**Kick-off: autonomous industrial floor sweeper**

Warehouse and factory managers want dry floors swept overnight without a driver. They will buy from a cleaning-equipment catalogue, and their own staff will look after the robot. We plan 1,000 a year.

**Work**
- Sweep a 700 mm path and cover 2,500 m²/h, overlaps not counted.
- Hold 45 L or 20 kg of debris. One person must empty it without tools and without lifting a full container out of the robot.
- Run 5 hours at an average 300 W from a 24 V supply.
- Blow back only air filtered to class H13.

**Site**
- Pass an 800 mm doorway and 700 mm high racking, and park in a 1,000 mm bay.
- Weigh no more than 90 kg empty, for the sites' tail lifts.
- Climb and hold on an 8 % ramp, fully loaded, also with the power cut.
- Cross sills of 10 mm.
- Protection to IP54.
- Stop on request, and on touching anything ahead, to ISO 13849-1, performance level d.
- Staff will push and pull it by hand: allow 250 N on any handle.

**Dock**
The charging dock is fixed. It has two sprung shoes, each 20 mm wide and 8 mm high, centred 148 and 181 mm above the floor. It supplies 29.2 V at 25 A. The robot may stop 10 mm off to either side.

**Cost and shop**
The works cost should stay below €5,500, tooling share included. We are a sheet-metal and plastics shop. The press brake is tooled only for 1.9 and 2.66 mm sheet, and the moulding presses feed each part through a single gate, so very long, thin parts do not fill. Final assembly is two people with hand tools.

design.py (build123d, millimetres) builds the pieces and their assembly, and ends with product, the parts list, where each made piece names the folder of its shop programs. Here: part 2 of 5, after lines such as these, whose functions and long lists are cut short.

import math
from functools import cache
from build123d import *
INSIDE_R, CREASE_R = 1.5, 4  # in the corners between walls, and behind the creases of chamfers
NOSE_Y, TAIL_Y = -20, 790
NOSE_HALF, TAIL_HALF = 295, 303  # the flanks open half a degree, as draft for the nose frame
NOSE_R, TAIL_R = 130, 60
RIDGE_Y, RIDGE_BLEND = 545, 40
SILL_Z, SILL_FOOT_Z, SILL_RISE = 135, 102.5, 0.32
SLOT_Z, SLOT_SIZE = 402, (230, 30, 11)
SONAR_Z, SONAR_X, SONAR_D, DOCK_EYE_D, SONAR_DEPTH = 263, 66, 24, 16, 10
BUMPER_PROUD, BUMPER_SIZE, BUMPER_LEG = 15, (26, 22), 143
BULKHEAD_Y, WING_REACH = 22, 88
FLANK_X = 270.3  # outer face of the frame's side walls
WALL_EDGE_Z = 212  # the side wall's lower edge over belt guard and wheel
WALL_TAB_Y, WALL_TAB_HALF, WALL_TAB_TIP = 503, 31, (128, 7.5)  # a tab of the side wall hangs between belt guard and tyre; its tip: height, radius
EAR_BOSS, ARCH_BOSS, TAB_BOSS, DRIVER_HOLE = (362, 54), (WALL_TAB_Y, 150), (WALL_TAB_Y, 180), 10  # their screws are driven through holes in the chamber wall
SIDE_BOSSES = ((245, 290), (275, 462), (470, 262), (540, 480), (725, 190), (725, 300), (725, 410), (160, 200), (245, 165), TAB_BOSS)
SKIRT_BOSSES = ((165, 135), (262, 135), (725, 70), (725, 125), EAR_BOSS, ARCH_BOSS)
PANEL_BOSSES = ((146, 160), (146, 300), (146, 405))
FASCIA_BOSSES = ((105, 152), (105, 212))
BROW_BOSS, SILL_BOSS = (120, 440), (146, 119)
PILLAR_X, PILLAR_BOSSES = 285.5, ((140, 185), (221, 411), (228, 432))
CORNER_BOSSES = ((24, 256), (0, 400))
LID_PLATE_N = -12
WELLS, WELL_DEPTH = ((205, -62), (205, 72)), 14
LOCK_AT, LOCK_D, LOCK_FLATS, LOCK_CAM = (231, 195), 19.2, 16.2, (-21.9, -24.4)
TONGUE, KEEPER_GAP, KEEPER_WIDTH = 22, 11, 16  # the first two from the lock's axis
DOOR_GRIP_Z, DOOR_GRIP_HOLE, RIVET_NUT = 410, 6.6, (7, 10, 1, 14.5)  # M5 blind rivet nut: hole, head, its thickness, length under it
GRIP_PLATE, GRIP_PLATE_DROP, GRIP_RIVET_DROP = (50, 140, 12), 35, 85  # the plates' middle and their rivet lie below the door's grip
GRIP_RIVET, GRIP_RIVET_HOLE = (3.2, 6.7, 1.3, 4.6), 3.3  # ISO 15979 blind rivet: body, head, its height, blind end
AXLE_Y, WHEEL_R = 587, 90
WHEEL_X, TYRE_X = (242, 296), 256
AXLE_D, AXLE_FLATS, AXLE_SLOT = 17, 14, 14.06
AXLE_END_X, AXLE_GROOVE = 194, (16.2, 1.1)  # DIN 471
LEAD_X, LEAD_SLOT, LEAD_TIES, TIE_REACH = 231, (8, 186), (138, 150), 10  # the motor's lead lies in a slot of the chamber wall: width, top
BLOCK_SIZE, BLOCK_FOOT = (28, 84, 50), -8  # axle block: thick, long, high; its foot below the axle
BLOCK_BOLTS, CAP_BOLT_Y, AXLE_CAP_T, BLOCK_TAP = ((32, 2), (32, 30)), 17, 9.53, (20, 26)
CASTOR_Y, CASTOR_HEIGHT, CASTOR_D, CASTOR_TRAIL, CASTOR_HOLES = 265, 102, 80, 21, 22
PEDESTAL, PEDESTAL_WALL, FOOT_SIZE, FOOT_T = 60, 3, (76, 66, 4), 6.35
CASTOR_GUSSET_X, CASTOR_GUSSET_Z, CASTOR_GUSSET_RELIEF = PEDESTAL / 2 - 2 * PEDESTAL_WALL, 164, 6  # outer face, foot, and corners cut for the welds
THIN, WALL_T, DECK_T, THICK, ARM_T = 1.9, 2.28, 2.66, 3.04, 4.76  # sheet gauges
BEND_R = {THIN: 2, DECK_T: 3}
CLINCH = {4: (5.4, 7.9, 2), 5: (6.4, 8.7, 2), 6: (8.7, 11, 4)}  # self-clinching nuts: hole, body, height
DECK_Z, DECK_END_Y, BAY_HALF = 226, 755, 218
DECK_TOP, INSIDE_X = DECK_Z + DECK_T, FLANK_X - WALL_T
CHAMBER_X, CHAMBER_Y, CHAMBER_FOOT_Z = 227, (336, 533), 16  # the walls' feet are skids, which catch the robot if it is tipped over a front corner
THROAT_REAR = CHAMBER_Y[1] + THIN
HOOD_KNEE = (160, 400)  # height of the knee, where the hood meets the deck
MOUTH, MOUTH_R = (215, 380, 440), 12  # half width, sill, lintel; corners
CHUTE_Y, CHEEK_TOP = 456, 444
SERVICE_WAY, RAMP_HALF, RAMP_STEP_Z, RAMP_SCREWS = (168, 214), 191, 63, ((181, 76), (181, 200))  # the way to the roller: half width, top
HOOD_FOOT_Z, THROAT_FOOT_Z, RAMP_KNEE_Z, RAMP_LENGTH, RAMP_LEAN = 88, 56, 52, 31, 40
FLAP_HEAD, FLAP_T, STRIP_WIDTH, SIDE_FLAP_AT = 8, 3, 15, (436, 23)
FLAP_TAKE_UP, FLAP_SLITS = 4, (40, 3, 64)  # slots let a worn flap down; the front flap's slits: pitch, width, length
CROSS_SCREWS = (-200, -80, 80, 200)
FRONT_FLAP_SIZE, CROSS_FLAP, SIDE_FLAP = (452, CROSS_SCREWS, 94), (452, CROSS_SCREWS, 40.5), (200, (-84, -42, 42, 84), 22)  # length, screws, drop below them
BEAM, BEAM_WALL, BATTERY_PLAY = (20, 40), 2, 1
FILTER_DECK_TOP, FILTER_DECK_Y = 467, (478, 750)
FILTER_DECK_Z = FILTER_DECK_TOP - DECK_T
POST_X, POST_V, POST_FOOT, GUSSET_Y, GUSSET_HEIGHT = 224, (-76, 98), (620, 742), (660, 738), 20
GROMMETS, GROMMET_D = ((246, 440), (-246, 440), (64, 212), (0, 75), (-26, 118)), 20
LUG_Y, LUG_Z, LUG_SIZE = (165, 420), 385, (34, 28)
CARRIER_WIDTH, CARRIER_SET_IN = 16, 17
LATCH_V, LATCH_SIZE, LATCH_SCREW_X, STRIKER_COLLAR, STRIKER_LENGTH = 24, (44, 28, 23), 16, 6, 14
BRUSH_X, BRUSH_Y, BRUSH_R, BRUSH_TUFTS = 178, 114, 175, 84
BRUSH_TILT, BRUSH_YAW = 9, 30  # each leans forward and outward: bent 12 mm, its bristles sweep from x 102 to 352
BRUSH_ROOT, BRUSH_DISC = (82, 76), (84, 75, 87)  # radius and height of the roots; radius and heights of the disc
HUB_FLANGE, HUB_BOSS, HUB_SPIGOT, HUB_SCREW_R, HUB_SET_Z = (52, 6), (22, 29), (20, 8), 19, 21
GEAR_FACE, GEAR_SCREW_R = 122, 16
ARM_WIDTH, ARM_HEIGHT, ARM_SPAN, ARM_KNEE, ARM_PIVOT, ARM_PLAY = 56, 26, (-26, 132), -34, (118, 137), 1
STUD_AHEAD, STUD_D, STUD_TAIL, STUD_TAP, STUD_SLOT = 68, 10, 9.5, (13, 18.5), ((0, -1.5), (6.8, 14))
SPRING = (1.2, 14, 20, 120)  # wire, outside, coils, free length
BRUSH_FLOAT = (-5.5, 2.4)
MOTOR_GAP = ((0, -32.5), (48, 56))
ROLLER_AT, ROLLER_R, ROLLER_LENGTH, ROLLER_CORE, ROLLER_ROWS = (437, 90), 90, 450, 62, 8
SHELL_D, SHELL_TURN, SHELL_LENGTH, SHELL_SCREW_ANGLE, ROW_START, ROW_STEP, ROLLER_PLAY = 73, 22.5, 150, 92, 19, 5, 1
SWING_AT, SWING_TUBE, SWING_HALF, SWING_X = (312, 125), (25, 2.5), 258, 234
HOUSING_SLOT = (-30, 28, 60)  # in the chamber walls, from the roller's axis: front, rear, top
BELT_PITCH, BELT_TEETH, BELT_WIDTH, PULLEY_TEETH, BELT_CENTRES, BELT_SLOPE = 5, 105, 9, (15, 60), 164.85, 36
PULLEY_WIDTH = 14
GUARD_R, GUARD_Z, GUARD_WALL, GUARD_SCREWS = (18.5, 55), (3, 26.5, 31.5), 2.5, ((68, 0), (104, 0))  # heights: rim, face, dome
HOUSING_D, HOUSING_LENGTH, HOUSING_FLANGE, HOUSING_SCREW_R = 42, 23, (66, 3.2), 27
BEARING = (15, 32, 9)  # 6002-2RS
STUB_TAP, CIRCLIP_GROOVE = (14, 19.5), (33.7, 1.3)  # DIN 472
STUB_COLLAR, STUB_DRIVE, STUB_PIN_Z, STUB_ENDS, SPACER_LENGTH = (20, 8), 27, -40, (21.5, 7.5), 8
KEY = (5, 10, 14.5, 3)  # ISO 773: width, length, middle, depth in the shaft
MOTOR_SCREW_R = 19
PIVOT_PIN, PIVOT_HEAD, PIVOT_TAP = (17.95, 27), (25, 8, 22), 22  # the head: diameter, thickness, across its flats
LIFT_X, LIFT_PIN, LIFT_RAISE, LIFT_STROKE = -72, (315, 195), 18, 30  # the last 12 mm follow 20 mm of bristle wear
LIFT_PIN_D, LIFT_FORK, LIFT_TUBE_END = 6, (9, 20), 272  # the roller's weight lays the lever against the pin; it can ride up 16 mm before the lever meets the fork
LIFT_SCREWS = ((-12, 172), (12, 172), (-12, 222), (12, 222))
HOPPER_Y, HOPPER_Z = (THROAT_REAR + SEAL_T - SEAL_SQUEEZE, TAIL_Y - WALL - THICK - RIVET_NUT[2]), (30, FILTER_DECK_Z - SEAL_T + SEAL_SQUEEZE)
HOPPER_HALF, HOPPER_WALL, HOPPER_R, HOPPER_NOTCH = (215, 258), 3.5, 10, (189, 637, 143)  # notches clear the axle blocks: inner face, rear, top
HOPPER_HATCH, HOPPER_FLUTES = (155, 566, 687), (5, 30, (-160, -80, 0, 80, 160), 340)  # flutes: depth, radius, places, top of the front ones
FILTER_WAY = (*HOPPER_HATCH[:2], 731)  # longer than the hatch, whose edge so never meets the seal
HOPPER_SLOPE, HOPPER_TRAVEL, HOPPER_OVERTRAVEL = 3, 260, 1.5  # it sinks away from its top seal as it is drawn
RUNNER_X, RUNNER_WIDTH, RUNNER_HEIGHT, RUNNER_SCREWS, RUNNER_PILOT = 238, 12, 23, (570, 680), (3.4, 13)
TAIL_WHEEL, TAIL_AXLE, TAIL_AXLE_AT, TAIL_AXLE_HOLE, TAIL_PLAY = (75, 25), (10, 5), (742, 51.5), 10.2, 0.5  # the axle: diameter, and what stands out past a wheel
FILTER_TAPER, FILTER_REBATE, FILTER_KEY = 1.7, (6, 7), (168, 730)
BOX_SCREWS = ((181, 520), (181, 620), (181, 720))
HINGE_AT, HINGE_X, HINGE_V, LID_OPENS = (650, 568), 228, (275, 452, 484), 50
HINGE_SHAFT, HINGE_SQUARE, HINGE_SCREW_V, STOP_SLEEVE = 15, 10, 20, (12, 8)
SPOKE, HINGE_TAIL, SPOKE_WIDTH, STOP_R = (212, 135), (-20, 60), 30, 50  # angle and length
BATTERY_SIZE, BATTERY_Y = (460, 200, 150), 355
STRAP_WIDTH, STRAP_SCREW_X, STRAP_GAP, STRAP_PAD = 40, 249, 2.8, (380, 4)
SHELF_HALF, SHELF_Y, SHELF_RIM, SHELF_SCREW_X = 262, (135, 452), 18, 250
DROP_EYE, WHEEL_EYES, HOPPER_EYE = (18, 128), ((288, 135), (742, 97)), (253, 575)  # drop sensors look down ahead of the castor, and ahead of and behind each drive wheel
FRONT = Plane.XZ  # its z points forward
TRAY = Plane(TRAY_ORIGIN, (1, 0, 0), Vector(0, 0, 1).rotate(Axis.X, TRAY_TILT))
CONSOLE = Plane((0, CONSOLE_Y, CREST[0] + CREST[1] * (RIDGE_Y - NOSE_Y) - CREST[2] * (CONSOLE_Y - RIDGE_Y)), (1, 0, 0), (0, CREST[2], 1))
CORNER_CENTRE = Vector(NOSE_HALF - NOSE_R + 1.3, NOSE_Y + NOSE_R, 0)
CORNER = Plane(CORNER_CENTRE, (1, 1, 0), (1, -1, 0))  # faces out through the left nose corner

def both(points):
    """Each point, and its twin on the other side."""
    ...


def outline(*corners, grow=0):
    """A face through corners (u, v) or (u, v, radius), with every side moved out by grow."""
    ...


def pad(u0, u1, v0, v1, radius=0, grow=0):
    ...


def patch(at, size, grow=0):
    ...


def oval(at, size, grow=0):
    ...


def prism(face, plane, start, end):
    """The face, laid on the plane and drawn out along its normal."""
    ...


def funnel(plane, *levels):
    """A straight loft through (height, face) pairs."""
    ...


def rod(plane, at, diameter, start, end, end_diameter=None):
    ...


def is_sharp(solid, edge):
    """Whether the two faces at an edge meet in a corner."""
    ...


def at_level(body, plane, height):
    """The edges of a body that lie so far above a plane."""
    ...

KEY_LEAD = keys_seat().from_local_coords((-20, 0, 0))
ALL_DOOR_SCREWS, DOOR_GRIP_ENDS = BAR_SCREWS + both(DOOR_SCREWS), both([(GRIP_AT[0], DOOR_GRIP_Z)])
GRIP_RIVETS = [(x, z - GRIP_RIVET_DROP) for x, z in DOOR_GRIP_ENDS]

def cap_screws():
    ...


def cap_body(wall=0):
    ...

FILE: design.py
def make_wheel_cap():
    with BuildPart() as cap:
        add(cap_body())
        add(cap_body(2.5), mode=Mode.SUBTRACT)
        split(bisect_by=Plane.XY)
        add([rod(Plane.XY, at, 4.5, -1, 4) for at in cap_screws()], mode=Mode.SUBTRACT)
    return cap.part


# ================================================================ Bumper
BUMPER = Plane((0, NOSE_Y, SILL_FOOT_Z - 0.5), (1, 0, 0), (0, -SILL_RISE, 1))


def bumper_band(outer, inner=None, end=BUMPER_LEG):
    """The U round the nose, between two depths under the bumper's skin."""
    half, front = NOSE_HALF + 1 + BUMPER_PROUD, -BUMPER_PROUD - 5
    edge = lambda depth: outline((-half, front, NOSE_R + BUMPER_PROUD), (half, front, NOSE_R + BUMPER_PROUD), (half, 400), (-half, 400), grow=-depth)
    return ((edge(outer) - edge(inner) if inner else edge(outer)) & pad(-400, 400, -100, end)).face()


@cache
def bumper_body():
    with BuildPart() as body:
        add(prism(bumper_band(0, end=300), BUMPER, -BUMPER_SIZE[1], 0))
        fillet([e for e in body.edges() if BUMPER.to_local_coords(e @ 0.5).Y < 299], 7)
    return body.part


def make_bumper():
    """Soft integral-skin foam: it trips the switch at a touch, and gives until the covers behind it arrive."""
    width, height = BUMPER_SIZE
    half = NOSE_HALF + 1 + BUMPER_PROUD
    with BuildPart() as bumper:
        add(bumper_body())
        add(prism(outline((-half - 40, BUMPER_LEG - 50), (-half - 40, -60), (half + 40, -60), (half + 40, BUMPER_LEG - 50), (half - 10, BUMPER_LEG), (10 - half, BUMPER_LEG)), BUMPER, -40, 10), mode=Mode.INTERSECT)
        add(prism(bumper_band(width, end=300), BUMPER, -40, 10), mode=Mode.SUBTRACT)
        add(prism(bumper_band(CARRIER_SET_IN - 2, end=300), BUMPER, -(height + ARM_T) / 2, -(height - ARM_T) / 2), mode=Mode.SUBTRACT)  # groove for switch and carrier
    return bumper.part


def make_bumper_switch():
    return prism(bumper_band(CARRIER_SET_IN - 2, CARRIER_SET_IN, BUMPER_LEG - 4), BUMPER, -(BUMPER_SIZE[1] + ARM_T) / 2, -(BUMPER_SIZE[1] - ARM_T) / 2)


def make_bumper_carrier():
    with BuildPart() as carrier:
        with BuildSketch(BUMPER.offset(-(BUMPER_SIZE[1] + ARM_T) / 2)):
            add(bumper_band(CARRIER_SET_IN, CARRIER_SET_IN + CARRIER_WIDTH, BUMPER_LEG - 4))
            add(pad(-45, 45, 0, 46, 2))
            add(pad(-2.5, 2.5, -20, 24, 2), mode=Mode.SUBTRACT)  # way for the switch's lead
            add([pad(side * FLANK_X, side * (FLANK_X + 20), BUMPER_LEG - 26, BUMPER_LEG - 4) for side in (1, -1)])
        extrude(amount=ARM_T)
    return carrier.part


# ================================================================ Frame
def offset_line(points, distance):
    """A line of points, moved to its left."""
    points = [Vector(*p) for p in points]
    ways = [(b - a).normalized() for a, b in zip(points, points[1:])]
    return [tuple(p + Vector(0, 0, 1).cross(a + b) * (distance / (1 + a.dot(b))))[:2] for p, a, b in zip(points, ways[:1] + ways, ways + ways[-1:])]


def folded(points, thickness):
    """The section of bent sheet that lies to the left of a line of points."""
    radius, other = BEND_R[thickness], offset_line(points, thickness)
    left = [(Vector(*b) - Vector(*a)).cross(Vector(*c) - Vector(*b)).Z > 0 for a, b, c in zip(points, points[1:], points[2:])]
    near = [points[0], *((*p, radius + thickness * turn) for p, turn in zip(points[1:], left)), points[-1]]
    far = [other[0], *((*p, radius + thickness * (not turn)) for p, turn in zip(other[1:], left)), other[-1]]
    return outline(*near, *far[::-1])


def drilled(plane, places, diameter, reach=7):
    return [rod(plane, at, diameter, -reach, reach) for at in places]


def polar(radius, angle, about=(0, 0)):
    return (about[0] + radius * math.cos(math.radians(angle)), about[1] + radius * math.sin(math.radians(angle)))


def circle_of(radius, count, start=0, about=(0, 0)):
    return [polar(radius, start + k * 360 / count, about) for k in range(count)]


def wing_x(y, reach=WING_REACH):
    """Where the bulkhead's wing passes y."""
    return CORNER_CENTRE.X + reach * math.sqrt(2) + y - CORNER_CENTRE.Y


FRONT_FLAP = Plane((0, CHAMBER_Y[0], HOOD_FOOT_Z + FLAP_HEAD), (1, 0, 0), (0, -1, 0))
RAMP_KNEE = (THROAT_REAR, RAMP_KNEE_Z)
REAR_FLAP = Plane((0, *polar(RAMP_LENGTH - FLAP_HEAD, -90 - RAMP_LEAN, RAMP_KNEE)), (-1, 0, 0), (0, *polar(1, -RAMP_LEAN))).offset(THIN)
HOPPER_EYE_SCREWS = [(HOPPER_EYE[0], HOPPER_EYE[1] + y) for y in (-10, 10)]


def make_main_deck():
    front, reach = BULKHEAD_Y + THIN, WING_REACH - THIN
    half = [(wing_x(front, reach), front, BEND_R[THIN]), (INSIDE_X, front + INSIDE_X - wing_x(front, reach)), (INSIDE_X, DECK_END_Y), (BAY_HALF, DECK_END_Y, 10),
            (BAY_HALF, THROAT_REAR), (CHAMBER_X, THROAT_REAR), (CHAMBER_X, CHUTE_Y + THIN)]
    with BuildPart() as deck:
        with BuildSketch(Plane.XY.offset(DECK_Z)):
            add(outline(*half, *[(-x, *rest) for x, *rest in half[::-1]]))
            add([Pos(side * BRUSH_X, BRUSH_Y) * Rot(0, 0, side * BRUSH_YAW) * oval(*MOTOR_GAP) for side in (1, -1)], mode=Mode.SUBTRACT)  # brush motors
            for places, d in ((GROMMETS, GROMMET_D), (both([STUD_AT]), 6.6), ([(LIFT_X + x, y) for x, y in LIFT_SCREWS], 4.5), (both([(STRAP_SCREW_X, BATTERY_Y)]), CLINCH[6][0]),
                              (HOPPER_EYE_SCREWS, CLINCH[4][0]), (both([(RUNNER_X, y) for y in RUNNER_SCREWS]), 4.5), ([(0, CASTOR_Y + 8)], 6.6)):
                with Locations(*places):
                    Circle(d / 2, mode=Mode.SUBTRACT)
        extrude(amount=DECK_T)
    return deck.part


def make_side_wall():
    ear = [(318, 112, 40), (355, 45, 7), (376, 45, 7), (376, 72, 20), (274, 186, 10)]  # the belt guard lifts off past it when the roller is down
    tab = [(WALL_TAB_Y - WALL_TAB_HALF, WALL_EDGE_Z, 10), (WALL_TAB_Y, *WALL_TAB_TIP), (WALL_TAB_Y + WALL_TAB_HALF, WALL_EDGE_Z, 10)]
    with BuildPart() as wall:
        with BuildSketch(Plane.YZ):
            add(outline((91, 123, 3), (200, 123, 20), (240, 112, 20), *ear, (274, WALL_EDGE_Z, 10), *tab, (702, WALL_EDGE_Z, 12), (702, 55, 6), (DECK_END_Y, 55, 6), (DECK_END_Y, 492, 8), (RIDGE_Y, 512, 30), (91, 455, 5)))
            add([pad(115, 205, 262, 365, 14), pad(290, 445, 262, 365, 14), pad(500, 695, 262, 410, 14), pad(305, 395, 405, 455, 12)], mode=Mode.SUBTRACT)
            with Locations(*SIDE_BOSSES, *SKIRT_BOSSES):
                Circle(2.5, mode=Mode.SUBTRACT)
            with Locations(*WHEEL_EYES):
                Circle(2.25, mode=Mode.SUBTRACT)
            with Locations(SWING_AT):
                Circle(4.2, mode=Mode.SUBTRACT)
            with Locations((KEY_LEAD.Y, KEY_LEAD.Z)):
                Circle(5, mode=Mode.SUBTRACT)
        extrude(amount=WALL_T)
    return wall.part


def make_chamber_wall():
    (y, z), (ahead, behind, above), front, foot = ROLLER_AT, HOUSING_SLOT, CHAMBER_Y[0] - 1, CHAMBER_FOOT_Z
    (slot_width, slot_top), r = LEAD_SLOT, (behind - ahead) / 2
    with BuildPart() as wall:
        with BuildSketch(Plane.YZ):
            add(outline((front, foot, 12), (y + ahead, foot, 3), (y + ahead, z + above, r), (y + behind, z + above, r), (y + behind, foot, 3), (535, foot, 20), (580, 66, 8), (650, 66, 8), (690, DECK_Z),
                        (HOOD_KNEE[1] - 1, DECK_Z), (front, HOOD_KNEE[0] + 1, 5)))
            add(pad(AXLE_Y - slot_width / 2, AXLE_Y + slot_width / 2, WHEEL_R, slot_top, 3), mode=Mode.SUBTRACT)
            add([patch((AXLE_Y + dy, level), (5, 5)) for dy, level in both([(TIE_REACH + 1.5, level) for level in LEAD_TIES])], mode=Mode.SUBTRACT)
            for places, d in (([(AXLE_Y + dy, WHEEL_R + dz) for dy, dz in both(BLOCK_BOLTS)], 9), ([(AXLE_Y, WHEEL_R)], AXLE_D + 1), ([(SIDE_FLAP_AT[0] + dy, SIDE_FLAP_AT[1]) for dy in SIDE_FLAP[1]], 4),
                              ((EAR_BOSS, ARCH_BOSS, TAB_BOSS), DRIVER_HOLE)):
                with Locations(*places):
                    Circle(d / 2, mode=Mode.SUBTRACT)
        extrude(amount=ARM_T)
    return wall.part


HOOD_LINE = [(CHAMBER_Y[0], HOOD_FOOT_Z), (CHAMBER_Y[0], HOOD_KNEE[0]), (HOOD_KNEE[1], DECK_Z - 1.4)]


def make_roller_hood():
    with BuildPart() as hood:
        with BuildSketch(Plane.YZ):
            add(folded(HOOD_LINE, THIN).moved(Pos(THIN, 0)))
        extrude(amount=CHAMBER_X, both=True)
        add(drilled(FRONT_FLAP, [(x, 0) for x in CROSS_SCREWS], CLINCH[4][0]), mode=Mode.SUBTRACT)
    return hood.part


def make_throat_plate():
    """The chute's rear wall, with the hopper's mouth at its top and the way to the roller at its foot."""
    way, way_top = SERVICE_WAY
    with BuildPart() as throat:
        with BuildSketch(FRONT.offset(-CHAMBER_Y[1])):
            add(pad(-CHAMBER_X, CHAMBER_X, THROAT_FOOT_Z, FILTER_DECK_Z))
            add([pad(-MOUTH[0], *MOUTH, MOUTH_R), pad(-way, way, 0, way_top, MOUTH_R)], mode=Mode.SUBTRACT)
            with Locations(*both(RAMP_SCREWS)):
                Circle(CLINCH[4][0] / 2, mode=Mode.SUBTRACT)
        extrude(amount=-THIN)
    return throat.part


def make_chute_wall():
    """The roller throws the dirt up the chute, and this wall's slanting top turns it into the hopper. Its foot holds the battery."""
    inner, lintel = CHUTE_Y + THIN, MOUTH[2]
    with BuildPart() as chute:
        with BuildSketch(Plane.YZ):
            add(folded([(inner, DECK_TOP), (inner, lintel - (CHAMBER_Y[1] - inner)), (CHAMBER_Y[1], lintel)], THIN))
        extrude(amount=CHAMBER_X, both=True)
    return chute.part


def make_chute_cheek():
    knee = CHEEK_TOP - (CHAMBER_Y[1] - CHUTE_Y) + 2
    return plate(outline((CHUTE_Y, DECK_TOP), (THROAT_REAR, DECK_TOP), (THROAT_REAR, CHEEK_TOP), (CHAMBER_Y[1] - 2, CHEEK_TOP), (CHUTE_Y, knee, 5)), THIN)


def make_ramp():
    """With the rear flap it leads from the floor into the chute. It unscrews from the hopper's bay, and the roller then lies open."""
    top, wing = DECK_Z - 4, CHAMBER_X - 1
    half = [(wing, 0), (wing, RAMP_STEP_Z, 2), (RAMP_HALF, RAMP_STEP_Z, 2), (RAMP_HALF, top, 4)]
    with BuildPart() as ramp:
        with BuildSketch(Plane.YZ):
            add(folded([(THROAT_REAR, top), RAMP_KNEE, polar(RAMP_LENGTH, -90 - RAMP_LEAN, RAMP_KNEE)], THIN))
        extrude(amount=CHAMBER_X, both=True)
        add(prism(outline(*half, *[(-x, *rest) for x, *rest in half[::-1]]), FRONT, -600, -450), mode=Mode.INTERSECT)
        add(drilled(REAR_FLAP, [(x, 0) for x in CROSS_SCREWS], CLINCH[4][0]) + drilled(FRONT.offset(-THROAT_REAR), both(RAMP_SCREWS), 5), mode=Mode.SUBTRACT)
    return ramp.part


LATCH_N = LID_PLATE_N - THIN - STRIKER_COLLAR
LATCH_SCREWS = both([(LATCH_SCREW_X, LATCH_V)])


def make_bulkhead():
    end_y, top = 88.6, 452
    knee = TRAY.from_local_coords((0, 0, LATCH_N))
    knee = knee - TRAY.y_dir * ((knee.Y - BULKHEAD_Y) / TRAY.y_dir.Y)
    tip = TRAY.from_local_coords((0, LATCH_V + LATCH_SIZE[1] / 2, LATCH_N))
    foot = BUMPER.from_local_coords((0, 0, -(BUMPER_SIZE[1] - ARM_T) / 2))
    foot_z = foot.Z + SILL_RISE * (BULKHEAD_Y + THIN - foot.Y)
    with BuildPart() as bulkhead:
        with BuildSketch(Plane.XY.offset(DECK_Z)):
            add(folded([(-wing_x(end_y), end_y), (-wing_x(BULKHEAD_Y), BULKHEAD_Y), (wing_x(BULKHEAD_Y), BULKHEAD_Y), (wing_x(end_y), end_y)], THIN))
        extrude(amount=top - DECK_Z)
        with BuildSketch(FRONT.offset(-BULKHEAD_Y)):  # apron, and the tongue that carries the bumper
            add(outline((-160, DECK_Z), (-160, 112, 5), (-40, 112, 3), (-40, foot_z), (40, foot_z), (40, 112, 3), (160, 112, 5), (160, DECK_Z)))
        extrude(amount=-THIN)
        with BuildSketch(Plane.YZ):  # tab for the lid's latch
            add(folded([(tip.Y, tip.Z), (knee.Y, knee.Z), (BULKHEAD_Y, top)], THIN))
        extrude(amount=LATCH_SIZE[0] / 2 + 2, both=True)
        with BuildSketch(FRONT.offset(2 - BULKHEAD_Y)):
            add([pad(-88, 88, SONAR_Z - 16, SONAR_Z + 16, 6), pad(-36, 36, 140, 196, 6), pad(-115, 115, 305, 375, 12)])
            for places, d in ((both(PANEL_BOSSES + FASCIA_BOSSES + (BROW_BOSS, SILL_BOSS)), 5), (both([(45, SLOT_Z), DROP_EYE]), 4.5), ([(0, SLOT_Z)], 12)):
                with Locations(*places):
                    Circle(d / 2)
        extrude(amount=-6, mode=Mode.SUBTRACT)
        wing_holes = drilled(CORNER.offset(WING_REACH), CORNER_BOSSES, 5, 4)
        add(wing_holes + [hole.mirror(Plane.YZ) for hole in wing_holes] + drilled(TRAY.offset(LATCH_N), LATCH_SCREWS, 4.5) + drilled(TRAY.offset(LATCH_N), [(0, LATCH_V)], 10), mode=Mode.SUBTRACT)
    return bulkhead.part


def make_filter_deck():
    return plate(pad(-INSIDE_X, INSIDE_X, *FILTER_DECK_Y) - pad(-FILTER_WAY[0], *FILTER_WAY, MOUTH_R), DECK_T, (both(BOX_SCREWS), CLINCH[4][0]), ([FILTER_KEY], 4.2))


def make_lock_keeper():
    y, z = TAIL_Y + LOCK_CAM[0], DECK_Z - DECK_T
    with BuildPart() as keeper:
        with BuildSketch(Plane.YZ):
            add(folded([(DECK_END_Y - 22, z), (y, z), (y, LOCK_AT[1] + KEEPER_GAP)], DECK_T))
        extrude(amount=KEEPER_WIDTH / 2, both=True)
    return keeper.part


def beside(plane, v, n):
    """A point of a tilted plane, seen from the side."""
    return tuple(plane.from_local_coords((0, v, n)))[1:]


def hinge_screws():
    return [tuple(Vector(0, *HINGE_AT) + CONSOLE.y_dir * (k * HINGE_SCREW_V))[1:] for k in (1, -1)]


def stop_screw_at():
    return polar(STOP_R, HINGE_TAIL[0] - LID_OPENS - math.degrees(math.asin((SPOKE_WIDTH + STOP_SLEEVE[0]) / 2 / STOP_R)), HINGE_AT)


@cache
def make_left_post():
    across, foot = Plane(CONSOLE.origin, CONSOLE.x_dir, -CONSOLE.y_dir), FILTER_DECK_TOP
    with BuildPart() as post:
        with BuildSketch(across):
            add(folded([(POST_X, -220), (POST_X, -WELL_DEPTH), (WELLS[0][0] - 11, -WELL_DEPTH)], DECK_T))
        extrude(amount=160, both=True)
        with BuildSketch(Plane.YZ):
            add(outline(*[beside(CONSOLE, POST_V[k], n) for k, n in ((0, -40), (0, -5), (1, -5), (1, -40))], (POST_FOOT[1], foot), (POST_FOOT[0], foot)))
            add(pad(672, 718, 492, 526, 12), mode=Mode.SUBTRACT)
        extrude(amount=300, mode=Mode.INTERSECT)
        side = Plane.YZ.offset(POST_X)
        add(drilled(CONSOLE.offset(-WELL_DEPTH), WELLS, CLINCH[4][0]) + drilled(side, [HINGE_AT], HINGE_SHAFT + 0.5), mode=Mode.SUBTRACT)
        add(drilled(side, hinge_screws(), CLINCH[5][0]) + drilled(side, [stop_screw_at()], CLINCH[6][0]), mode=Mode.SUBTRACT)
    return post.part


def make_right_post():
    return mirror(make_left_post(), Plane.YZ)


def make_post_gusset():
    length = INSIDE_X - POST_X
    return plate(outline((4, 0), (length - 4, 0), (length, 4), (length, GUSSET_HEIGHT), (0, GUSSET_HEIGHT), (0, 4)), DECK_T)


def box_tube(width, height, wall, length):
    with BuildPart() as tube:
        with BuildSketch():
            RectangleRounded(width, height, 2 * wall)
            RectangleRounded(width - 2 * wall, height - 2 * wall, wall, mode=Mode.SUBTRACT)
        extrude(amount=length)
    return tube.part


def make_cross_beam():
    """Takes the castor's load and its knocks to the side walls."""
    return box_tube(*BEAM, BEAM_WALL, 2 * INSIDE_X)


def make_castor_pedestal():
    return box_tube(PEDESTAL, PEDESTAL, PEDESTAL_WALL, DECK_Z - CASTOR_HEIGHT - FOOT_T)


def make_castor_gusset():
    """Props the pedestal against the deck and the roller's hood, for when the castor strikes a sill."""
    _, (knee_y, knee_z), (top_y, top_z) = offset_line(HOOD_LINE, THIN)
    hood_y = lambda z: THIN + knee_y + (z - knee_z) * (top_y - knee_y) / (top_z - knee_z)
    front, foot, shoulder = CASTOR_Y + PEDESTAL / 2, CASTOR_GUSSET_Z, DECK_Z - CASTOR_GUSSET_RELIEF
    return plate(outline((front, foot), (hood_y(foot), foot), (hood_y(shoulder), shoulder), (hood_y(shoulder), DECK_Z), (front + CASTOR_GUSSET_RELIEF, DECK_Z), (front, shoulder)), DECK_T)

def plate(face, thickness, *holes):
    """A flat piece on XY, with groups of (places, diameter)."""
    with BuildPart() as flat:
        with BuildSketch():
            add(face)
            for places, d in holes:
                with Locations(*places):
                    Circle(d / 2, mode=Mode.SUBTRACT)
        extrude(amount=thickness)
    return flat.part


CASTOR_SCREWS = both([(CASTOR_HOLES, CASTOR_HOLES), (CASTOR_HOLES, -CASTOR_HOLES)])


def make_castor_foot():
    return plate(patch((0, 0), FOOT_SIZE), FOOT_T, (CASTOR_SCREWS, 6), ([(0, 0)], 14))


def lug(length, width, thickness, hole_at, hole):
    """A tongue that is welded on by its square end, at the origin."""
    return plate(outline((0, -width / 2), (length, -width / 2, 4), (length, width / 2, 4), (0, width / 2)), thickness, ([(hole_at, 0)], hole))


def make_shelf_lug():
    return lug(*LUG_SIZE, WALL_T, INSIDE_X - SHELF_SCREW_X, 4.5)


def make_pillar_lug():
    return lug(22, 17, WALL_T, PILLAR_X - FLANK_X, 5)


def make_arm_lug():
    return lug(DECK_Z - ARM_PIVOT_AT.Z + 12, 26, THICK, DECK_Z - ARM_PIVOT_AT.Z, 8.2)


def flap(size):
    length, screws, drop = size
    slots = [oval((x, FLAP_TAKE_UP / 2), (4.5, 4.5 + FLAP_TAKE_UP)) for x in screws]
    return plate((pad(-length / 2, length / 2, -drop, FLAP_HEAD + 1.5, 2) - slots).face(), FLAP_T)


def flap_strip(size):
    length, screws, _ = size
    return plate(patch((0, 0), (length, STRIP_WIDTH, 2)), THIN, ([(x, 0) for x in screws], 4.5))


def make_front_flap():
    """Slit into fingers, which let litter in and close behind it."""
    (pitch, width, length), drop = FLAP_SLITS, FRONT_FLAP_SIZE[2]
    with BuildPart() as fingers:
        add(flap(FRONT_FLAP_SIZE))
        with BuildSketch():
            with Locations((0, -drop)):
                with GridLocations(pitch, 1, FRONT_FLAP_SIZE[0] // pitch - 1, 1):
                    Rectangle(width, 2 * length)
        extrude(amount=FLAP_T, mode=Mode.SUBTRACT)
    return fingers.part


def make_cross_flap():
    return flap(CROSS_FLAP)


def make_side_flap():
    return flap(SIDE_FLAP)


def make_cross_strip():
    return flap_strip(CROSS_FLAP)


def make_side_strip():
    return flap_strip(SIDE_FLAP)


# ================================================================ Wheels: z is the distance from the robot's middle
def turned(*profile):
    """A round piece from its half section, (radius, z) all round."""
    with BuildPart() as piece:
        with BuildSketch(Plane.XZ):
            add(outline(*profile))
        revolve(axis=Axis.Z)
    return piece.part


def tapped_holes(plane, places, size, tapped, bored):
    """Blind threads under a plane, down to the drill's point."""
    core = {4: 1.65, 6: 2.5, 8: 3.4}[size]
    cutter = turned((0, 0), (size / 2, 0), (size / 2, -tapped), (core, -tapped), (core, 0.6 * core - bored), (0, -bored))
    return [plane * Pos(*at) * cutter for at in places]


def sleeve(bore, outside, start, end):
    return turned((bore / 2, start), (outside / 2, start), (outside / 2, end), (bore / 2, end))


def make_axle_block():
    thick, length, height = BLOCK_SIZE
    with BuildPart() as block:
        with BuildSketch():
            add(pad(-length / 2, length / 2, BLOCK_FOOT, BLOCK_FOOT + height))
            add(pad(-AXLE_SLOT / 2, AXLE_SLOT / 2, BLOCK_FOOT - 1, AXLE_D / 2), mode=Mode.SUBTRACT)
        extrude(amount=-thick)
        add(tapped_holes(Plane.XY, both(BLOCK_BOLTS), 8, *BLOCK_TAP), mode=Mode.SUBTRACT)
        add(tapped_holes(FRONT.offset(-BLOCK_FOOT), both([(CAP_BOLT_Y, -thick / 2)]), 8, *BLOCK_TAP), mode=Mode.SUBTRACT)
    return block.part


def make_axle_cap():
    return plate(patch((0, 0), (2 * CAP_BOLT_Y + 24, BLOCK_SIZE[0] - 2, 4)), AXLE_CAP_T, (both([(CAP_BOLT_Y, 0)]), 9))


HUB_BEARINGS = (243, 283)


def make_hub_stator():
    """Hollow axle, spider and 27 teeth. The flats' shoulder and a circlip hold it on either side of the axle block."""
    r, (groove_d, groove_width), inside = AXLE_D / 2, AXLE_GROOVE, CHAMBER_X - BLOCK_SIZE[0]
    with BuildPart() as stator:
        add(turned((4, AXLE_END_X), (r - 0.8, AXLE_END_X), (r, AXLE_END_X + 0.8), (r, inside - groove_width), (groove_d / 2, inside - groove_width), (groove_d / 2, inside), (r, inside), (r, 238), (7.5, 238),
                   (7.5, 254.2), (11, 254.2), (11, 266), (40, 266), (40, 257), (46, 257), (46, 281), (40, 281), (40, 270), (11, 270), (11, 282.8), (7.5, 282.8), (7.5, 293), (4, 293)))
        add([prism(pad(side * AXLE_FLATS / 2, side * 12, -12, 12), Plane.XY, AXLE_END_X, CHAMBER_X) for side in (1, -1)], mode=Mode.SUBTRACT)
        add(rod(FRONT, (0, LEAD_X), 7.4, 0, -r - 1), mode=Mode.SUBTRACT)  # the lead enters here
        with BuildSketch(Plane.XY.offset(259)):
            with PolarLocations(53.5, 27):
                Rectangle(17, 5)
            with PolarLocations(62.5, 27):
                Rectangle(2.5, 12)
        extrude(amount=20)
    return stator.part


def make_hub_brake_coil():
    """Magnet body on the spider, with its armature. Without current, its springs press the armature on the disc."""
    return turned((26, 250), (39.5, 250), (39.5, 252.5), (38.5, 252.5), (38.5, 253), (39.5, 253), (39.5, 266), (13, 266), (13, 256), (26, 256))


def make_hub_brake_disc():
    return sleeve(52, 79, 247, 249.7)


def make_axle_circlip():
    return sleeve(AXLE_GROOVE[0], 21.5, 0, 1) - prism(pad(0, 20, -1, 1), Plane.XY, -1, 2)


def make_cable_tie():
    """Round the motor's lead and the lands beside its slot."""
    return plate((pad(-TIE_REACH - 1, TIE_REACH + 1, -1, 8.6, 1.5) - pad(-TIE_REACH + 1, TIE_REACH - 1, 0, 7.6)).face(), 3.6)


def make_hub_windings():
    with BuildPart() as windings:
        with BuildSketch(Plane.XY.offset(256)):
            with PolarLocations(54, 27):
                Rectangle(13, 10)
        extrude(amount=26)
        add(sleeve(94, 100, 254.5, 256.5))
        add(make_hub_stator(), mode=Mode.SUBTRACT)
    return windings.part


def make_hub_magnets():
    with BuildPart() as magnets:
        with BuildSketch(Plane.XY.offset(257)):
            Circle(70)
            Circle(64.8, mode=Mode.SUBTRACT)
            with PolarLocations(65.5, 30):
                Rectangle(4, 1, mode=Mode.SUBTRACT)
        extrude(amount=24)
    return magnets.part


def make_hub_rotor():
    with BuildPart() as rotor:
        add(turned((70, 247), (77, 247), (77, WHEEL_X[1]), (0, WHEEL_X[1]), (0, 294), (17.5, 294), (17.5, 283), (22, 283), (24, 291), (54, 291), (56, 287), (70, 287)))
        add([rod(Plane.XY, at, 4, WHEEL_X[1], WHEEL_X[1] - 7) for at in cap_screws()], mode=Mode.SUBTRACT)
    return rotor.part


def make_hub_cover():
    with BuildPart() as cover:
        add(turned((8.5, WHEEL_X[0]), (24, WHEEL_X[0]), (30, 244), (77, 244), (77, 247), (24, 247), (22, 254), (17.5, 254), (17.5, 243), (8.5, 243)))
        add([rod(Plane.XY, at, 6.5, 244, 244.3) for at in circle_of(73, 6)], mode=Mode.SUBTRACT)  # countersunk screws
    return cover.part


def make_hub_bearing_inner():
    return sleeve(15, 22, 0, 11)


def make_hub_bearing_outer():
    return sleeve(22.2, 35, 0, 11)


def make_tyre():
    return turned((77, TYRE_X), (WHEEL_R, TYRE_X, 9), (WHEEL_R, WHEEL_X[1], 9), (77, WHEEL_X[1]))


def make_castor_plate():
    with BuildPart() as top:
        add(plate(patch((0, 0), (60, 60, 6)), -2.5, (CASTOR_SCREWS, 6.6)))
        add(turned((0, -2.5), (17, -2.5), (20, -7), (5, -7), (5, -14.7), (7, -14.7), (6, -16.5), (0, -16.5)))
    return top.part


def make_castor_fork():
    axle = (CASTOR_TRAIL, CASTOR_D / 2 - CASTOR_HEIGHT)
    with BuildPart() as fork:
        with BuildSketch(FRONT):
            add(pad(-17, 17, -CASTOR_HEIGHT, -12, 5) - pad(-14.5, 14.5, -CASTOR_HEIGHT - 10, -14.5, 2.5))
        extrude(amount=50, both=True)
        add(prism(outline((-22, -10), (22, -10), (axle[0] + 12, axle[1] - 9, 9), (axle[0] - 9, axle[1] - 9, 9), (-22, -20)), Plane.YZ, -30, 30), mode=Mode.INTERSECT)
        add(turned((0, -12), (22, -12), (20, -7.1), (0, -7.1)))
        add([rod(Plane.YZ, axle, 8, -21, 21), rod(Plane.YZ, axle, 13, 17, 22), rod(Plane.YZ, axle, 13, -17, -22)])
        add(rod(Plane.XY, (0, 0), 10.2, 0, -16), mode=Mode.SUBTRACT)
    return fork.part


def make_castor_wheel():
    r = CASTOR_D / 2
    return turned((4.1, -14.3), (9, -14.3), (9, -8), (r - 8, -8), (r - 8, -12.5), (r, -12.5, 4), (r, 12.5, 4), (r - 8, 12.5), (r - 8, 8), (9, 8), (9, 14.3), (4.1, 14.3))


# ================================================================ Side brushes: z runs up the brush's axis from the bristles' tips
YAWED = Plane((BRUSH_X, BRUSH_Y, 0), polar(1, BRUSH_YAW), (0, 0, 1))  # on the floor under the left brush; its arm lies along y
BRUSH = Plane(YAWED.location * Pos(0, 0, BRUSH_R * math.sin(math.radians(BRUSH_TILT))) * Rot(BRUSH_TILT, 0, 0))
ARM_PIVOT_AT = BRUSH.from_local_coords((0, *ARM_PIVOT))
NOSE_Z = BRUSH.from_local_coords((0, ARM_KNEE, GEAR_FACE - DECK_T)).Z  # the underside of the arm's level nose
STUD_AT = tuple(YAWED.from_local_coords((0, -STUD_AHEAD)))[:2]


def nose_rise(angle, level, edge):
    """How far the nose's face at this level rises, so far ahead of the stud's axis, as the arm turns up."""
    a = math.radians(angle)
    return (YAWED.to_local_coords(ARM_PIVOT_AT).Y + STUD_AHEAD + edge) * math.tan(a) - (ARM_PIVOT_AT.Z - level) * (1 / math.cos(a) - 1)


STUD_DROP, STUD_LIFT = -nose_rise(BRUSH_FLOAT[0], NOSE_Z, 3.8), nose_rise(BRUSH_FLOAT[1], NOSE_Z + DECK_T, STUD_D / 2)
STUD_LENGTH = DECK_Z - NOSE_Z - DECK_T - STUD_LIFT


def make_side_brush():
    root_r, root_z = BRUSH_ROOT
    disc_r, low, high = BRUSH_DISC
    with BuildPart() as brush:
        with BuildSketch(Plane.XZ):
            add(outline((BRUSH_R, 0), (root_r, root_z), (root_r - 16, root_z), (BRUSH_R - 12, 2.3)))
        revolve(axis=Axis.Z)
        with BuildSketch(Plane.XY.offset(-1)):
            with PolarLocations(125, BRUSH_TUFTS):
                Trapezoid(2.2, 130, 89.6, rotation=90)
        extrude(amount=low, mode=Mode.SUBTRACT)
        add(turned((HUB_SPIGOT[0] / 2 + 0.1, high - 10), (30, high - 10), (32, low), (disc_r, low), (disc_r, high, 4), (HUB_SPIGOT[0] / 2 + 0.1, high)))
        add(drilled(Plane.XY.offset(high), circle_of(HUB_SCREW_R, 3, 60), 5.5, 11), mode=Mode.SUBTRACT)
    return brush.part


def make_brush_hub():
    (flange_d, flange_t), (boss_d, height), (spigot_d, spigot) = HUB_FLANGE, HUB_BOSS, HUB_SPIGOT
    with BuildPart() as hub:
        add(turned((4, -spigot), (spigot_d / 2 - 0.5, -spigot), (spigot_d / 2, 0.5 - spigot), (spigot_d / 2, 0), (flange_d / 2, 0), (flange_d / 2, flange_t), (boss_d / 2, flange_t), (boss_d / 2, height - 0.5), (boss_d / 2 - 0.5, height), (4.3, height), (4, height - 0.3)))
        add(drilled(Plane.XY, circle_of(HUB_SCREW_R, 3, 60), 5) + [rod(Plane.YZ, (0, HUB_SET_Z), 5, 0, boss_d)], mode=Mode.SUBTRACT)
    return hub.part


def make_brush_motor():
    """42 mm planetary gear motor with encoder; its face is z = 0."""
    with BuildPart() as motor:
        add(turned((4.1, -2.5), (12.5, -2.5), (12.5, 0), (21, 0), (21, 49), (20.4, 50), (20.9, 51), (20.9, 117, 1), (19, 117), (19, 131), (0, 131), (0, 8.2), (4.1, 8.2)))
        add(prism(pad(-7.5, 7.5, 6, 11), Plane.XY, 131, 135))
        add([rod(Plane.XY, at, 4, 0, 8) for at in circle_of(GEAR_SCREW_R, 4, 45)], mode=Mode.SUBTRACT)
    return motor.part


def flatted_shaft(start, end, flat_from):
    """An 8 mm motor shaft, 7 across its flat, which faces +x."""
    with BuildPart() as shaft:
        add(rod(Plane.XY, (0, 0), 7.99, start, end))
        add(prism(pad(3, 6, -5, 5), Plane.XY, flat_from, end + math.copysign(1, end - start)), mode=Mode.SUBTRACT)
    return shaft.part


def make_brush_motor_shaft():
    return flatted_shaft(8, -22, -6)


def make_brush_arm():
    half, floor = ARM_WIDTH / 2, GEAR_FACE - DECK_T
    knee = (ARM_KNEE, floor)
    level = Plane(BRUSH.to_local_coords(Vector(*STUD_AT, NOSE_Z)), (1, 0, 0), Vector(0, 0, 1).rotate(Axis.X, -BRUSH_TILT))
    with BuildPart() as arm:
        with BuildSketch(FRONT.offset(-ARM_SPAN[0])):
            add(folded([(-half, floor + ARM_HEIGHT + 2), (-half, floor), (half, floor), (half, floor + ARM_HEIGHT + 2)], DECK_T))
        extrude(amount=ARM_SPAN[0] - ARM_SPAN[1])
        with BuildSketch(Plane.YZ):
            add(folded([beside(level, -15, 0), knee, (ARM_SPAN[0], floor)], DECK_T))
        extrude(amount=16, both=True)
        web = Plane.XY.offset(GEAR_FACE)
        add(drilled(web, [(0, 0)], 25.3) + drilled(web, circle_of(GEAR_SCREW_R, 4, 45), 4.2) + drilled(Plane.YZ, [ARM_PIVOT], 10, half + 1) + [prism(oval(*STUD_SLOT), level, -1, 4)], mode=Mode.SUBTRACT)
    return arm.part


ARM_PIN_GRIP = ARM_WIDTH + 2 * (1 + ARM_PLAY + THICK)


def make_arm_pin():
    groove, end = -ARM_PIN_GRIP - 0.4, -ARM_PIN_GRIP - 4.4
    return turned((0, 2.5), (5.5, 2.5), (6, 2), (6, 0), (3.97, 0), (3.97, groove), (3.5, groove), (3.5, groove - 1), (3.97, groove - 1), (3.97, end + 0.6), (3.37, end), (0, end))


def make_height_stud():
    end, (tapped, bored) = -STUD_LENGTH - STUD_LIFT - DECK_T - STUD_DROP - STUD_TAIL, STUD_TAP
    return turned((0, -bored), (2.5, 1.5 - bored), (2.5, -tapped), (3, -tapped), (3, 0), (STUD_D / 2, 0), (STUD_D / 2, -STUD_LENGTH), (3, -STUD_LENGTH), (3, end + 0.7), (2.3, end), (0, end))


def make_arm_spring():
    wire, outside, *_ = SPRING
    return sleeve(outside - 2 * wire, outside, 0, STUD_LENGTH + STUD_LIFT)


# ================================================================ Main roller
MOTOR_AT = polar(BELT_CENTRES, 180 - BELT_SLOPE, ROLLER_AT)
PULLEY_R = [teeth * BELT_PITCH / (2 * math.pi) for teeth in PULLEY_TEETH]
BELT_LEAN = math.asin((PULLEY_R[0] - PULLEY_R[1]) / BELT_CENTRES)
BELT_RUN = BELT_CENTRES * math.cos(BELT_LEAN)
HOUSING_X = SWING_X + ARM_T


def lever_angle(stroke):
    """How far the lever leans back from where a new roller touches the floor, at this stroke of the actuator."""
    run, rise = LIFT_PIN[0] - LIFT_RAISE + stroke - SWING_AT[0], LIFT_PIN[1] - SWING_AT[1]
    return math.degrees(math.atan2(run, rise) - math.asin((LIFT_PIN[0] - SWING_AT[0]) / math.hypot(run, rise)))


LIFT_ANGLE, SWING_RANGE = -lever_angle(0), lever_angle(LIFT_STROKE) - lever_angle(0)


def make_swing_tube():
    return sleeve(SWING_TUBE[0] - 2 * SWING_TUBE[1], SWING_TUBE[0], -SWING_HALF, SWING_HALF)


def wrap(*circles):
    """The outline that a band takes round circles (centre, radius), listed anticlockwise."""
    ends = []
    for (a, ra), (b, rb) in zip(circles, circles[1:] + circles[:1]):
        turn = math.degrees(math.atan2(b[1] - a[1], b[0] - a[0]) - math.acos((ra - rb) / math.dist(a, b)))
        ends.append((turn, polar(ra, turn, a), polar(rb, turn, b)))
    edges = []
    for (centre, radius), (came, _, start), (goes, end, further) in zip(circles, ends[-1:] + ends, ends):
        edges += [Edge.make_three_point_arc(start, polar(radius, came + (goes - came) % 360 / 2, centre), end), Edge.make_line(end, further)]
    return Face(Wire(edges))


def swing_arm(*more):
    face = wrap((SWING_AT, 22), (ROLLER_AT, 36), *more)
    return face, ([SWING_AT], SWING_TUBE[0] + 0.2), ([ROLLER_AT], HOUSING_D + 0.2), (circle_of(HOUSING_SCREW_R, 3, -BELT_SLOPE, ROLLER_AT), 5)


def make_drive_arm():
    face, *holes = swing_arm((MOTOR_AT, 31))
    slots = [Pos(*at) * Rot(0, 0, -BELT_SLOPE) * oval((0, 0), (7, 4.5)) for at in circle_of(MOTOR_SCREW_R, 4, 45 - BELT_SLOPE, MOTOR_AT)]
    return plate(face - slots, ARM_T, *holes, ([MOTOR_AT], 21), ([polar(along, -BELT_SLOPE, MOTOR_AT) for along, _ in GUARD_SCREWS], 4))


def make_idle_arm():
    face, *holes = swing_arm(((ROLLER_AT[0], ROLLER_AT[1] + 28), 36))  # it covers the chamber wall's slot
    return plate(face, ARM_T, *holes)


def make_lift_lever():
    (y, z), r = LIFT_PIN, LIFT_PIN_D / 2
    face = wrap((SWING_AT, 20), ((y - r, z + 1), 8)) - pad(y - r, y + 30, z - r - 3, z + 30, 2)
    return plate(face, ARM_T, ([SWING_AT], SWING_TUBE[0] + 0.2))


def make_pivot_pin():
    """Its head keeps it out of the tube, and takes a spanner."""
    r, length, (head_d, head, flats) = PIVOT_PIN[0] / 2, PIVOT_PIN[1], PIVOT_HEAD
    with BuildPart() as pin:
        add(turned((4, 0), (head_d / 2, 0), (head_d / 2, -head), (r, -head), (r, 0.8 - length), (r - 0.8, -length), (3.4, -length), (3.4, -PIVOT_TAP), (4, -PIVOT_TAP)))
        add([prism(pad(side * flats / 2, side * head_d, -head_d, head_d), Plane.XY, -head, 0) for side in (1, -1)], mode=Mode.SUBTRACT)
    return pin.part


def make_bearing_housing():
    (flange_d, flange_t), seat, r = HOUSING_FLANGE, BEARING[1] / 2, HOUSING_D / 2
    groove, (groove_d, groove_width) = -2 * BEARING[2], CIRCLIP_GROOVE
    with BuildPart() as housing:
        add(turned((13.5, flange_t), (flange_d / 2, flange_t), (flange_d / 2, 0), (r, 0), (r, 0.8 - HOUSING_LENGTH), (r - 0.8, -HOUSING_LENGTH), (seat + 0.5, -HOUSING_LENGTH), (seat, 0.5 - HOUSING_LENGTH),
                   (seat, groove - groove_width), (groove_d / 2, groove - groove_width), (groove_d / 2, groove), (seat, groove), (seat, 0), (13.5, 0)))
        add(drilled(Plane.XY, circle_of(HOUSING_SCREW_R, 3), 5.5), mode=Mode.SUBTRACT)
    return housing.part


def stub(end):
    r, (collar_d, collar), seat = BEARING[0] / 2, STUB_COLLAR, -2 * BEARING[2]
    nose, (tapped, bored) = seat - collar - STUB_DRIVE, STUB_TAP
    with BuildPart() as shaft:
        add(turned((0, nose), (r - 1, nose), (r, nose + 1), (r, seat - collar), (collar_d / 2, seat - collar), (collar_d / 2, seat), (r, seat), (r, end - 0.5), (r - 0.5, end), (3, end), (3, end - tapped), (2.5, end - tapped), (2.5, end - bored + 1.5), (0, end - bored)))
        add(rod(Plane.YZ, (0, STUB_PIN_Z), 5, -10, 10), mode=Mode.SUBTRACT)
    return shaft.part


def make_drive_stub():
    width, length, middle, depth = KEY
    with BuildPart() as shaft:
        add(stub(STUB_ENDS[0]))
        add(prism(oval((0, middle), (width, length)), Plane.YZ, BEARING[0] / 2 - depth, 10), mode=Mode.SUBTRACT)
    return shaft.part


def make_idle_stub():
    return stub(STUB_ENDS[1])


def make_stub_spacer():
    return sleeve(BEARING[0] + 0.1, STUB_COLLAR[0], 0, SPACER_LENGTH)


def make_key():
    width, length, middle, depth = KEY
    return prism(oval((0, middle), (width, length)), Plane.YZ, BEARING[0] / 2 - depth, BEARING[0] / 2 - depth + width)


def shell_seat(place=Plane.XY):
    """Where a screw holds a half shell, with z pointing out of the roller."""
    return Plane(place.location * Plane((0, 0, 0), (0, 0, 1), polar(1, SHELL_SCREW_ANGLE)).location)


SHELL_PLACES = [Plane(Pos(0, 0, k * SHELL_LENGTH) * Rot(0, 0, SHELL_TURN + turn)) for turn in (0, 180) for k in (-1, 0, 1)]
SHELL_SEATS = [shell_seat(place) for place in SHELL_PLACES]


def make_roller_core():
    end, plug, r = ROLLER_LENGTH / 2, HOUSING_X - 2 * BEARING[2] - STUB_COLLAR[1] - ROLLER_PLAY, ROLLER_CORE / 2
    half = [(r, end), (r - 4, end), (r - 4, plug), (7.6, plug), (7.6, plug - 29), (r - 4, plug - 29)]
    with BuildPart() as core:
        add(turned(*half, *[(x, -z) for x, z in half[::-1]]))
        add([prism(pad(-19, 19, -2.6, 2.6), Plane.XY, side * (plug - 18), side * end) for side in (1, -1)], mode=Mode.SUBTRACT)
        add([rod(seat, (0, 0), 12, r - 12, r - 2) for seat in SHELL_SEATS])
        add([rod(seat, (0, 0), 5, r - 9, r + 1) for seat in SHELL_SEATS], mode=Mode.SUBTRACT)
    return core.part


def make_roller_shell():
    """A sixth of the bristles, in rows that form a V. It is short enough to come out through the hopper's bay."""
    r, step = SHELL_D / 2, (SHELL_LENGTH - 0.6) / 3
    with BuildSketch() as rows:
        with PolarLocations((r + ROLLER_R) / 2, ROLLER_ROWS // 2, 0, 180):
            Trapezoid(10, ROLLER_R - r + 4, 87, rotation=90)
        Circle(ROLLER_R, mode=Mode.INTERSECT)
    with BuildPart() as shell:
        add(sleeve(ROLLER_CORE, SHELL_D, -1.5 * step, 1.5 * step))
        split(bisect_by=Plane((0, 0.2, 0), z_dir=(0, 1, 0)))
        for k in (-1, 0, 1):
            with BuildSketch(Plane.XY.offset((k - 0.5) * step)):
                add(rows.sketch, rotation=ROW_START + ROW_STEP * (1 - abs(k)))
            extrude(amount=step)
        add([rod(shell_seat(), (0, 0), d, start, r + 1) for d, start in ((5.5, 20), (10.5, r - 0.5))], mode=Mode.SUBTRACT)
    return shell.part


def make_roller_motor():
    """57 mm brushless motor; its face is z = 0."""
    with BuildPart() as motor:
        add(turned((4.1, 1.5), (9, 1.5), (9, 0), (28.5, 0, 1), (28.5, -12), (28, -12), (28, -84), (28.5, -84), (28.5, -100, 2), (0, -100), (0, -10.2), (4.1, -10.2)))
        add([rod(Plane.XY, at, 4, 0, -8) for at in circle_of(MOTOR_SCREW_R, 4, 45)], mode=Mode.SUBTRACT)
    return motor.part


def make_roller_motor_shaft():
    return flatted_shaft(-10, 26, 6)


def pulley(index, bore, first_groove):
    """HTD 5M, with a flange at each side."""
    r = PULLEY_R[index] - 0.57
    with BuildPart() as wheel:
        with BuildSketch(Plane.XY.offset(1.5)):
            Circle(r)
            with PolarLocations(r, PULLEY_TEETH[index], math.degrees(first_groove)):
                SlotOverall(4.4, 3.2, mode=Mode.SUBTRACT)
        extrude(amount=PULLEY_WIDTH - 3)
        add([rod(Plane.XY, (0, 0), 2 * r + 5, z, z + 1.5) for z in (0, PULLEY_WIDTH - 1.5)])
        add(rod(Plane.XY, (0, 0), bore, -1, 21), mode=Mode.SUBTRACT)
    return wheel.part


def make_motor_pulley():
    with BuildPart() as wheel:
        add([pulley(0, 8, math.pi / 2 - BELT_LEAN + BELT_PITCH / 2 / PULLEY_R[0]), sleeve(8, 20, -7, 0)])
        add(rod(Plane.YZ, (0, -3.5), 4, 0, 11), mode=Mode.SUBTRACT)
    return wheel.part


def make_roller_pulley():
    with BuildPart() as wheel:
        add(pulley(1, BEARING[0], math.pi / 2 - BELT_LEAN - (BELT_PITCH / 2 - BELT_RUN) % BELT_PITCH / PULLEY_R[1]))
        add(prism(pad(0, 9.8, -KEY[0] / 2, KEY[0] / 2), Plane.XY, -1, 21), mode=Mode.SUBTRACT)
        add(drilled(Plane.XY, circle_of(28, 6, 30), 20, 21), mode=Mode.SUBTRACT)
    return wheel.part


def make_belt():
    (r1, r2), a = PULLEY_R, BELT_LEAN
    round_2 = r2 * (math.pi - 2 * a)

    def point(s, out):
        if s < BELT_RUN:
            return (r1 + out) * math.sin(a) + s * math.cos(a), (r1 + out) * math.cos(a) - s * math.sin(a)
        if s < BELT_RUN + round_2:
            return polar(r2 + out, math.degrees(math.pi / 2 - a - (s - BELT_RUN) / r2), (BELT_CENTRES, 0))
        s -= BELT_RUN + round_2
        if s < BELT_RUN:
            return BELT_CENTRES + (r2 + out) * math.sin(a) - s * math.cos(a), -(r2 + out) * math.cos(a) - s * math.sin(a)
        return polar(r1 + out, math.degrees(a - math.pi / 2 - (s - BELT_RUN) / r1))

    tooth = ((-1.6, -0.5), (-0.8, -2.3), (0.8, -2.3), (1.6, -0.5))
    with BuildPart() as belt:
        with BuildSketch():
            add(wrap(((0, 0), r1 + 1.2), ((BELT_CENTRES, 0), r2 + 1.2)))
            add(outline(*[point((k + 0.5) * BELT_PITCH + u, h) for k in range(BELT_TEETH) for u, h in tooth]), mode=Mode.SUBTRACT)
        extrude(amount=BELT_WIDTH / 2, both=True)
    return belt.part


@cache
def guard_body(wall=0):
    """z = 0 is the drive arm's face."""
    _, face, dome = GUARD_Z
    band = lambda grow: wrap(((0, 0), GUARD_R[0] + grow), ((BELT_CENTRES, 0), GUARD_R[1] + grow))
    with BuildPart() as body:
        add(funnel(Plane.XY, *[(z, band(0.018 * (face - z) - wall)) for z in (-40, face - wall)]))
        fillet(at_level(body, Plane.XY, face - wall), INSIDE_R + GUARD_WALL - wall)
        add(rod(Plane.XY, (BELT_CENTRES, 0), 32 - 2 * wall, face - 4, dome - wall, 30 - 2 * wall))
        add([rod(Plane.XY, at, 9 + 2 * wall, GUARD_WALL - wall, face + 1, 10 + 2 * wall) for at in GUARD_SCREWS], mode=Mode.SUBTRACT)
        fillet(at_level(body, Plane.XY, dome - wall), INSIDE_R + (GUARD_WALL - wall) / 2)
        fillet([e for e in at_level(body, Plane.XY, face - wall) if is_sharp(body.part, e)], INSIDE_R)
    return body.part


def make_belt_guard():
    with BuildPart() as guard:
        add(guard_body())
        add(guard_body(GUARD_WALL), mode=Mode.SUBTRACT)
        add(prism(pad(-40, 240, -70, 70) - [patch(at, (18, 18)) for at in GUARD_SCREWS], Plane.XY, -41, GUARD_Z[0]), mode=Mode.SUBTRACT)
        add(drilled(Plane.XY, GUARD_SCREWS, 4.5), mode=Mode.SUBTRACT)
    return guard.part


def make_lift_actuator():
    z = LIFT_PIN[1]
    with BuildPart() as body:
        add(prism(pad(-20, 20, z - 18, DECK_Z, 5), FRONT, -160, -235))
        add([rod(FRONT, (0, z), 22, -235, -LIFT_TUBE_END), rod(FRONT, (0, z + 2), 32, -100, -160)])
        add([rod(FRONT, (0, z), 14.2, -208, -LIFT_TUBE_END), *(rod(Plane.XY, at, 4, DECK_Z, DECK_Z - 8) for at in LIFT_SCREWS)], mode=Mode.SUBTRACT)
    return body.part


def make_lift_rod():
    (y, z), (gap, width), neck = LIFT_PIN, LIFT_FORK, LIFT_TUBE_END + LIFT_RAISE
    with BuildPart() as ram:
        add([rod(FRONT, (0, z), 14, -208 - LIFT_RAISE, -neck), prism(pad(neck, y + 8, z - 8, z + 8, 4), Plane.YZ, -width / 2, width / 2)])
        add([prism(pad(neck + 4, y + 9, z - 9, z + 9), Plane.YZ, -gap / 2, gap / 2), rod(Plane.YZ, LIFT_PIN, LIFT_PIN_D, -width, width)], mode=Mode.SUBTRACT)
    return ram.part


# ================================================================ Hopper, filter and fan
TRACK = Plane((0, HOPPER_Y[0], DECK_TOP + RUNNER_HEIGHT), (1, 0, 0), Vector(0, 0, 1).rotate(Axis.X, -HOPPER_SLOPE))  # the runners' tops


@cache
def hopper_body(wall=0):
    (front, rear), (low_half, top_half), (floor, roof), (notch_x, notch_y, notch_z) = HOPPER_Y, HOPPER_HALF, HOPPER_Z, HOPPER_NOTCH
    depth, radius, places, flute_top = HOPPER_FLUTES
    with BuildPart() as body:
        add(prism(pad(-top_half, top_half, front, rear, grow=-wall), Plane.XY, floor + wall, roof - wall))
        for side in (1, -1):
            add(prism(pad(side * low_half, side * 300, -50, 300, grow=wall), TRACK, -300, wall), mode=Mode.SUBTRACT)
            add(prism(pad(side * notch_x, side * 300, 400, notch_y, grow=wall), Plane.XY, 0, notch_z + wall), mode=Mode.SUBTRACT)
        fillet(body.edges().filter_by(lambda e: e.is_interior), 5 + wall)
        fillet(body.edges().filter_by(lambda e: is_sharp(body.part, e)), HOPPER_R - wall)
        flute = turned((0, 0), (radius + wall, 0), (radius + wall, flute_top + wall, radius + wall), (0, flute_top + wall))
        add([Pos(x, front - radius + depth) * flute for x in places], mode=Mode.SUBTRACT)
        add([rod(Plane.XY, (x, rear + radius - depth), 2 * (radius + wall), 0, roof + 1) for x in places[1:-1]], mode=Mode.SUBTRACT)
    return body.part


def make_hopper():
    """It holds 45 L, and 36 of them lie below the mouth's sill."""
    rear = FRONT.offset(-HOPPER_Y[1])
    with BuildPart() as hopper:
        add(hopper_body())
        add(hopper_body(HOPPER_WALL), mode=Mode.SUBTRACT)
        add(prism(pad(-HOPPER_HATCH[0], *HOPPER_HATCH, MOUTH_R), Plane.XY.offset(HOPPER_Z[1]), -8, 1), mode=Mode.SUBTRACT)
        add(prism(pad(-MOUTH[0], *MOUTH, MOUTH_R), FRONT.offset(-HOPPER_Y[0]), -8, 1), mode=Mode.SUBTRACT)
        add(drilled(rear, ALL_DOOR_SCREWS, RIVET_NUT[0]) + drilled(rear, DOOR_GRIP_ENDS, DOOR_GRIP_HOLE) + drilled(Plane.YZ, [TAIL_AXLE_AT], TAIL_AXLE_HOLE, 300), mode=Mode.SUBTRACT)
        add(drilled(rear, GRIP_RIVETS, GRIP_RIVET_HOLE), mode=Mode.SUBTRACT)
    return hopper.part


def make_door_grip_plate():
    """A pair clamps the hopper's wall at each end of the grip, and spreads the full hopper's weight."""
    return plate(patch((0, -GRIP_PLATE_DROP), GRIP_PLATE), WALL_T, ([(0, 0)], DOOR_GRIP_HOLE), ([(0, -GRIP_RIVET_DROP)], GRIP_RIVET_HOLE))


def make_grip_rivet():
    """As it is set, in one piece with the stub of its mandrel"""
    (d, head, crown, bulb), back = GRIP_RIVET, -HOPPER_WALL - 2 * WALL_T
    return turned((0, crown), (d / 2, crown), (head / 2, 0.4 * crown), (head / 2, 0), (d / 2, 0), (d / 2, back), (bulb / 2, back), (bulb / 2, back - d / 2), (d / 2, back - d), (0, back - d))
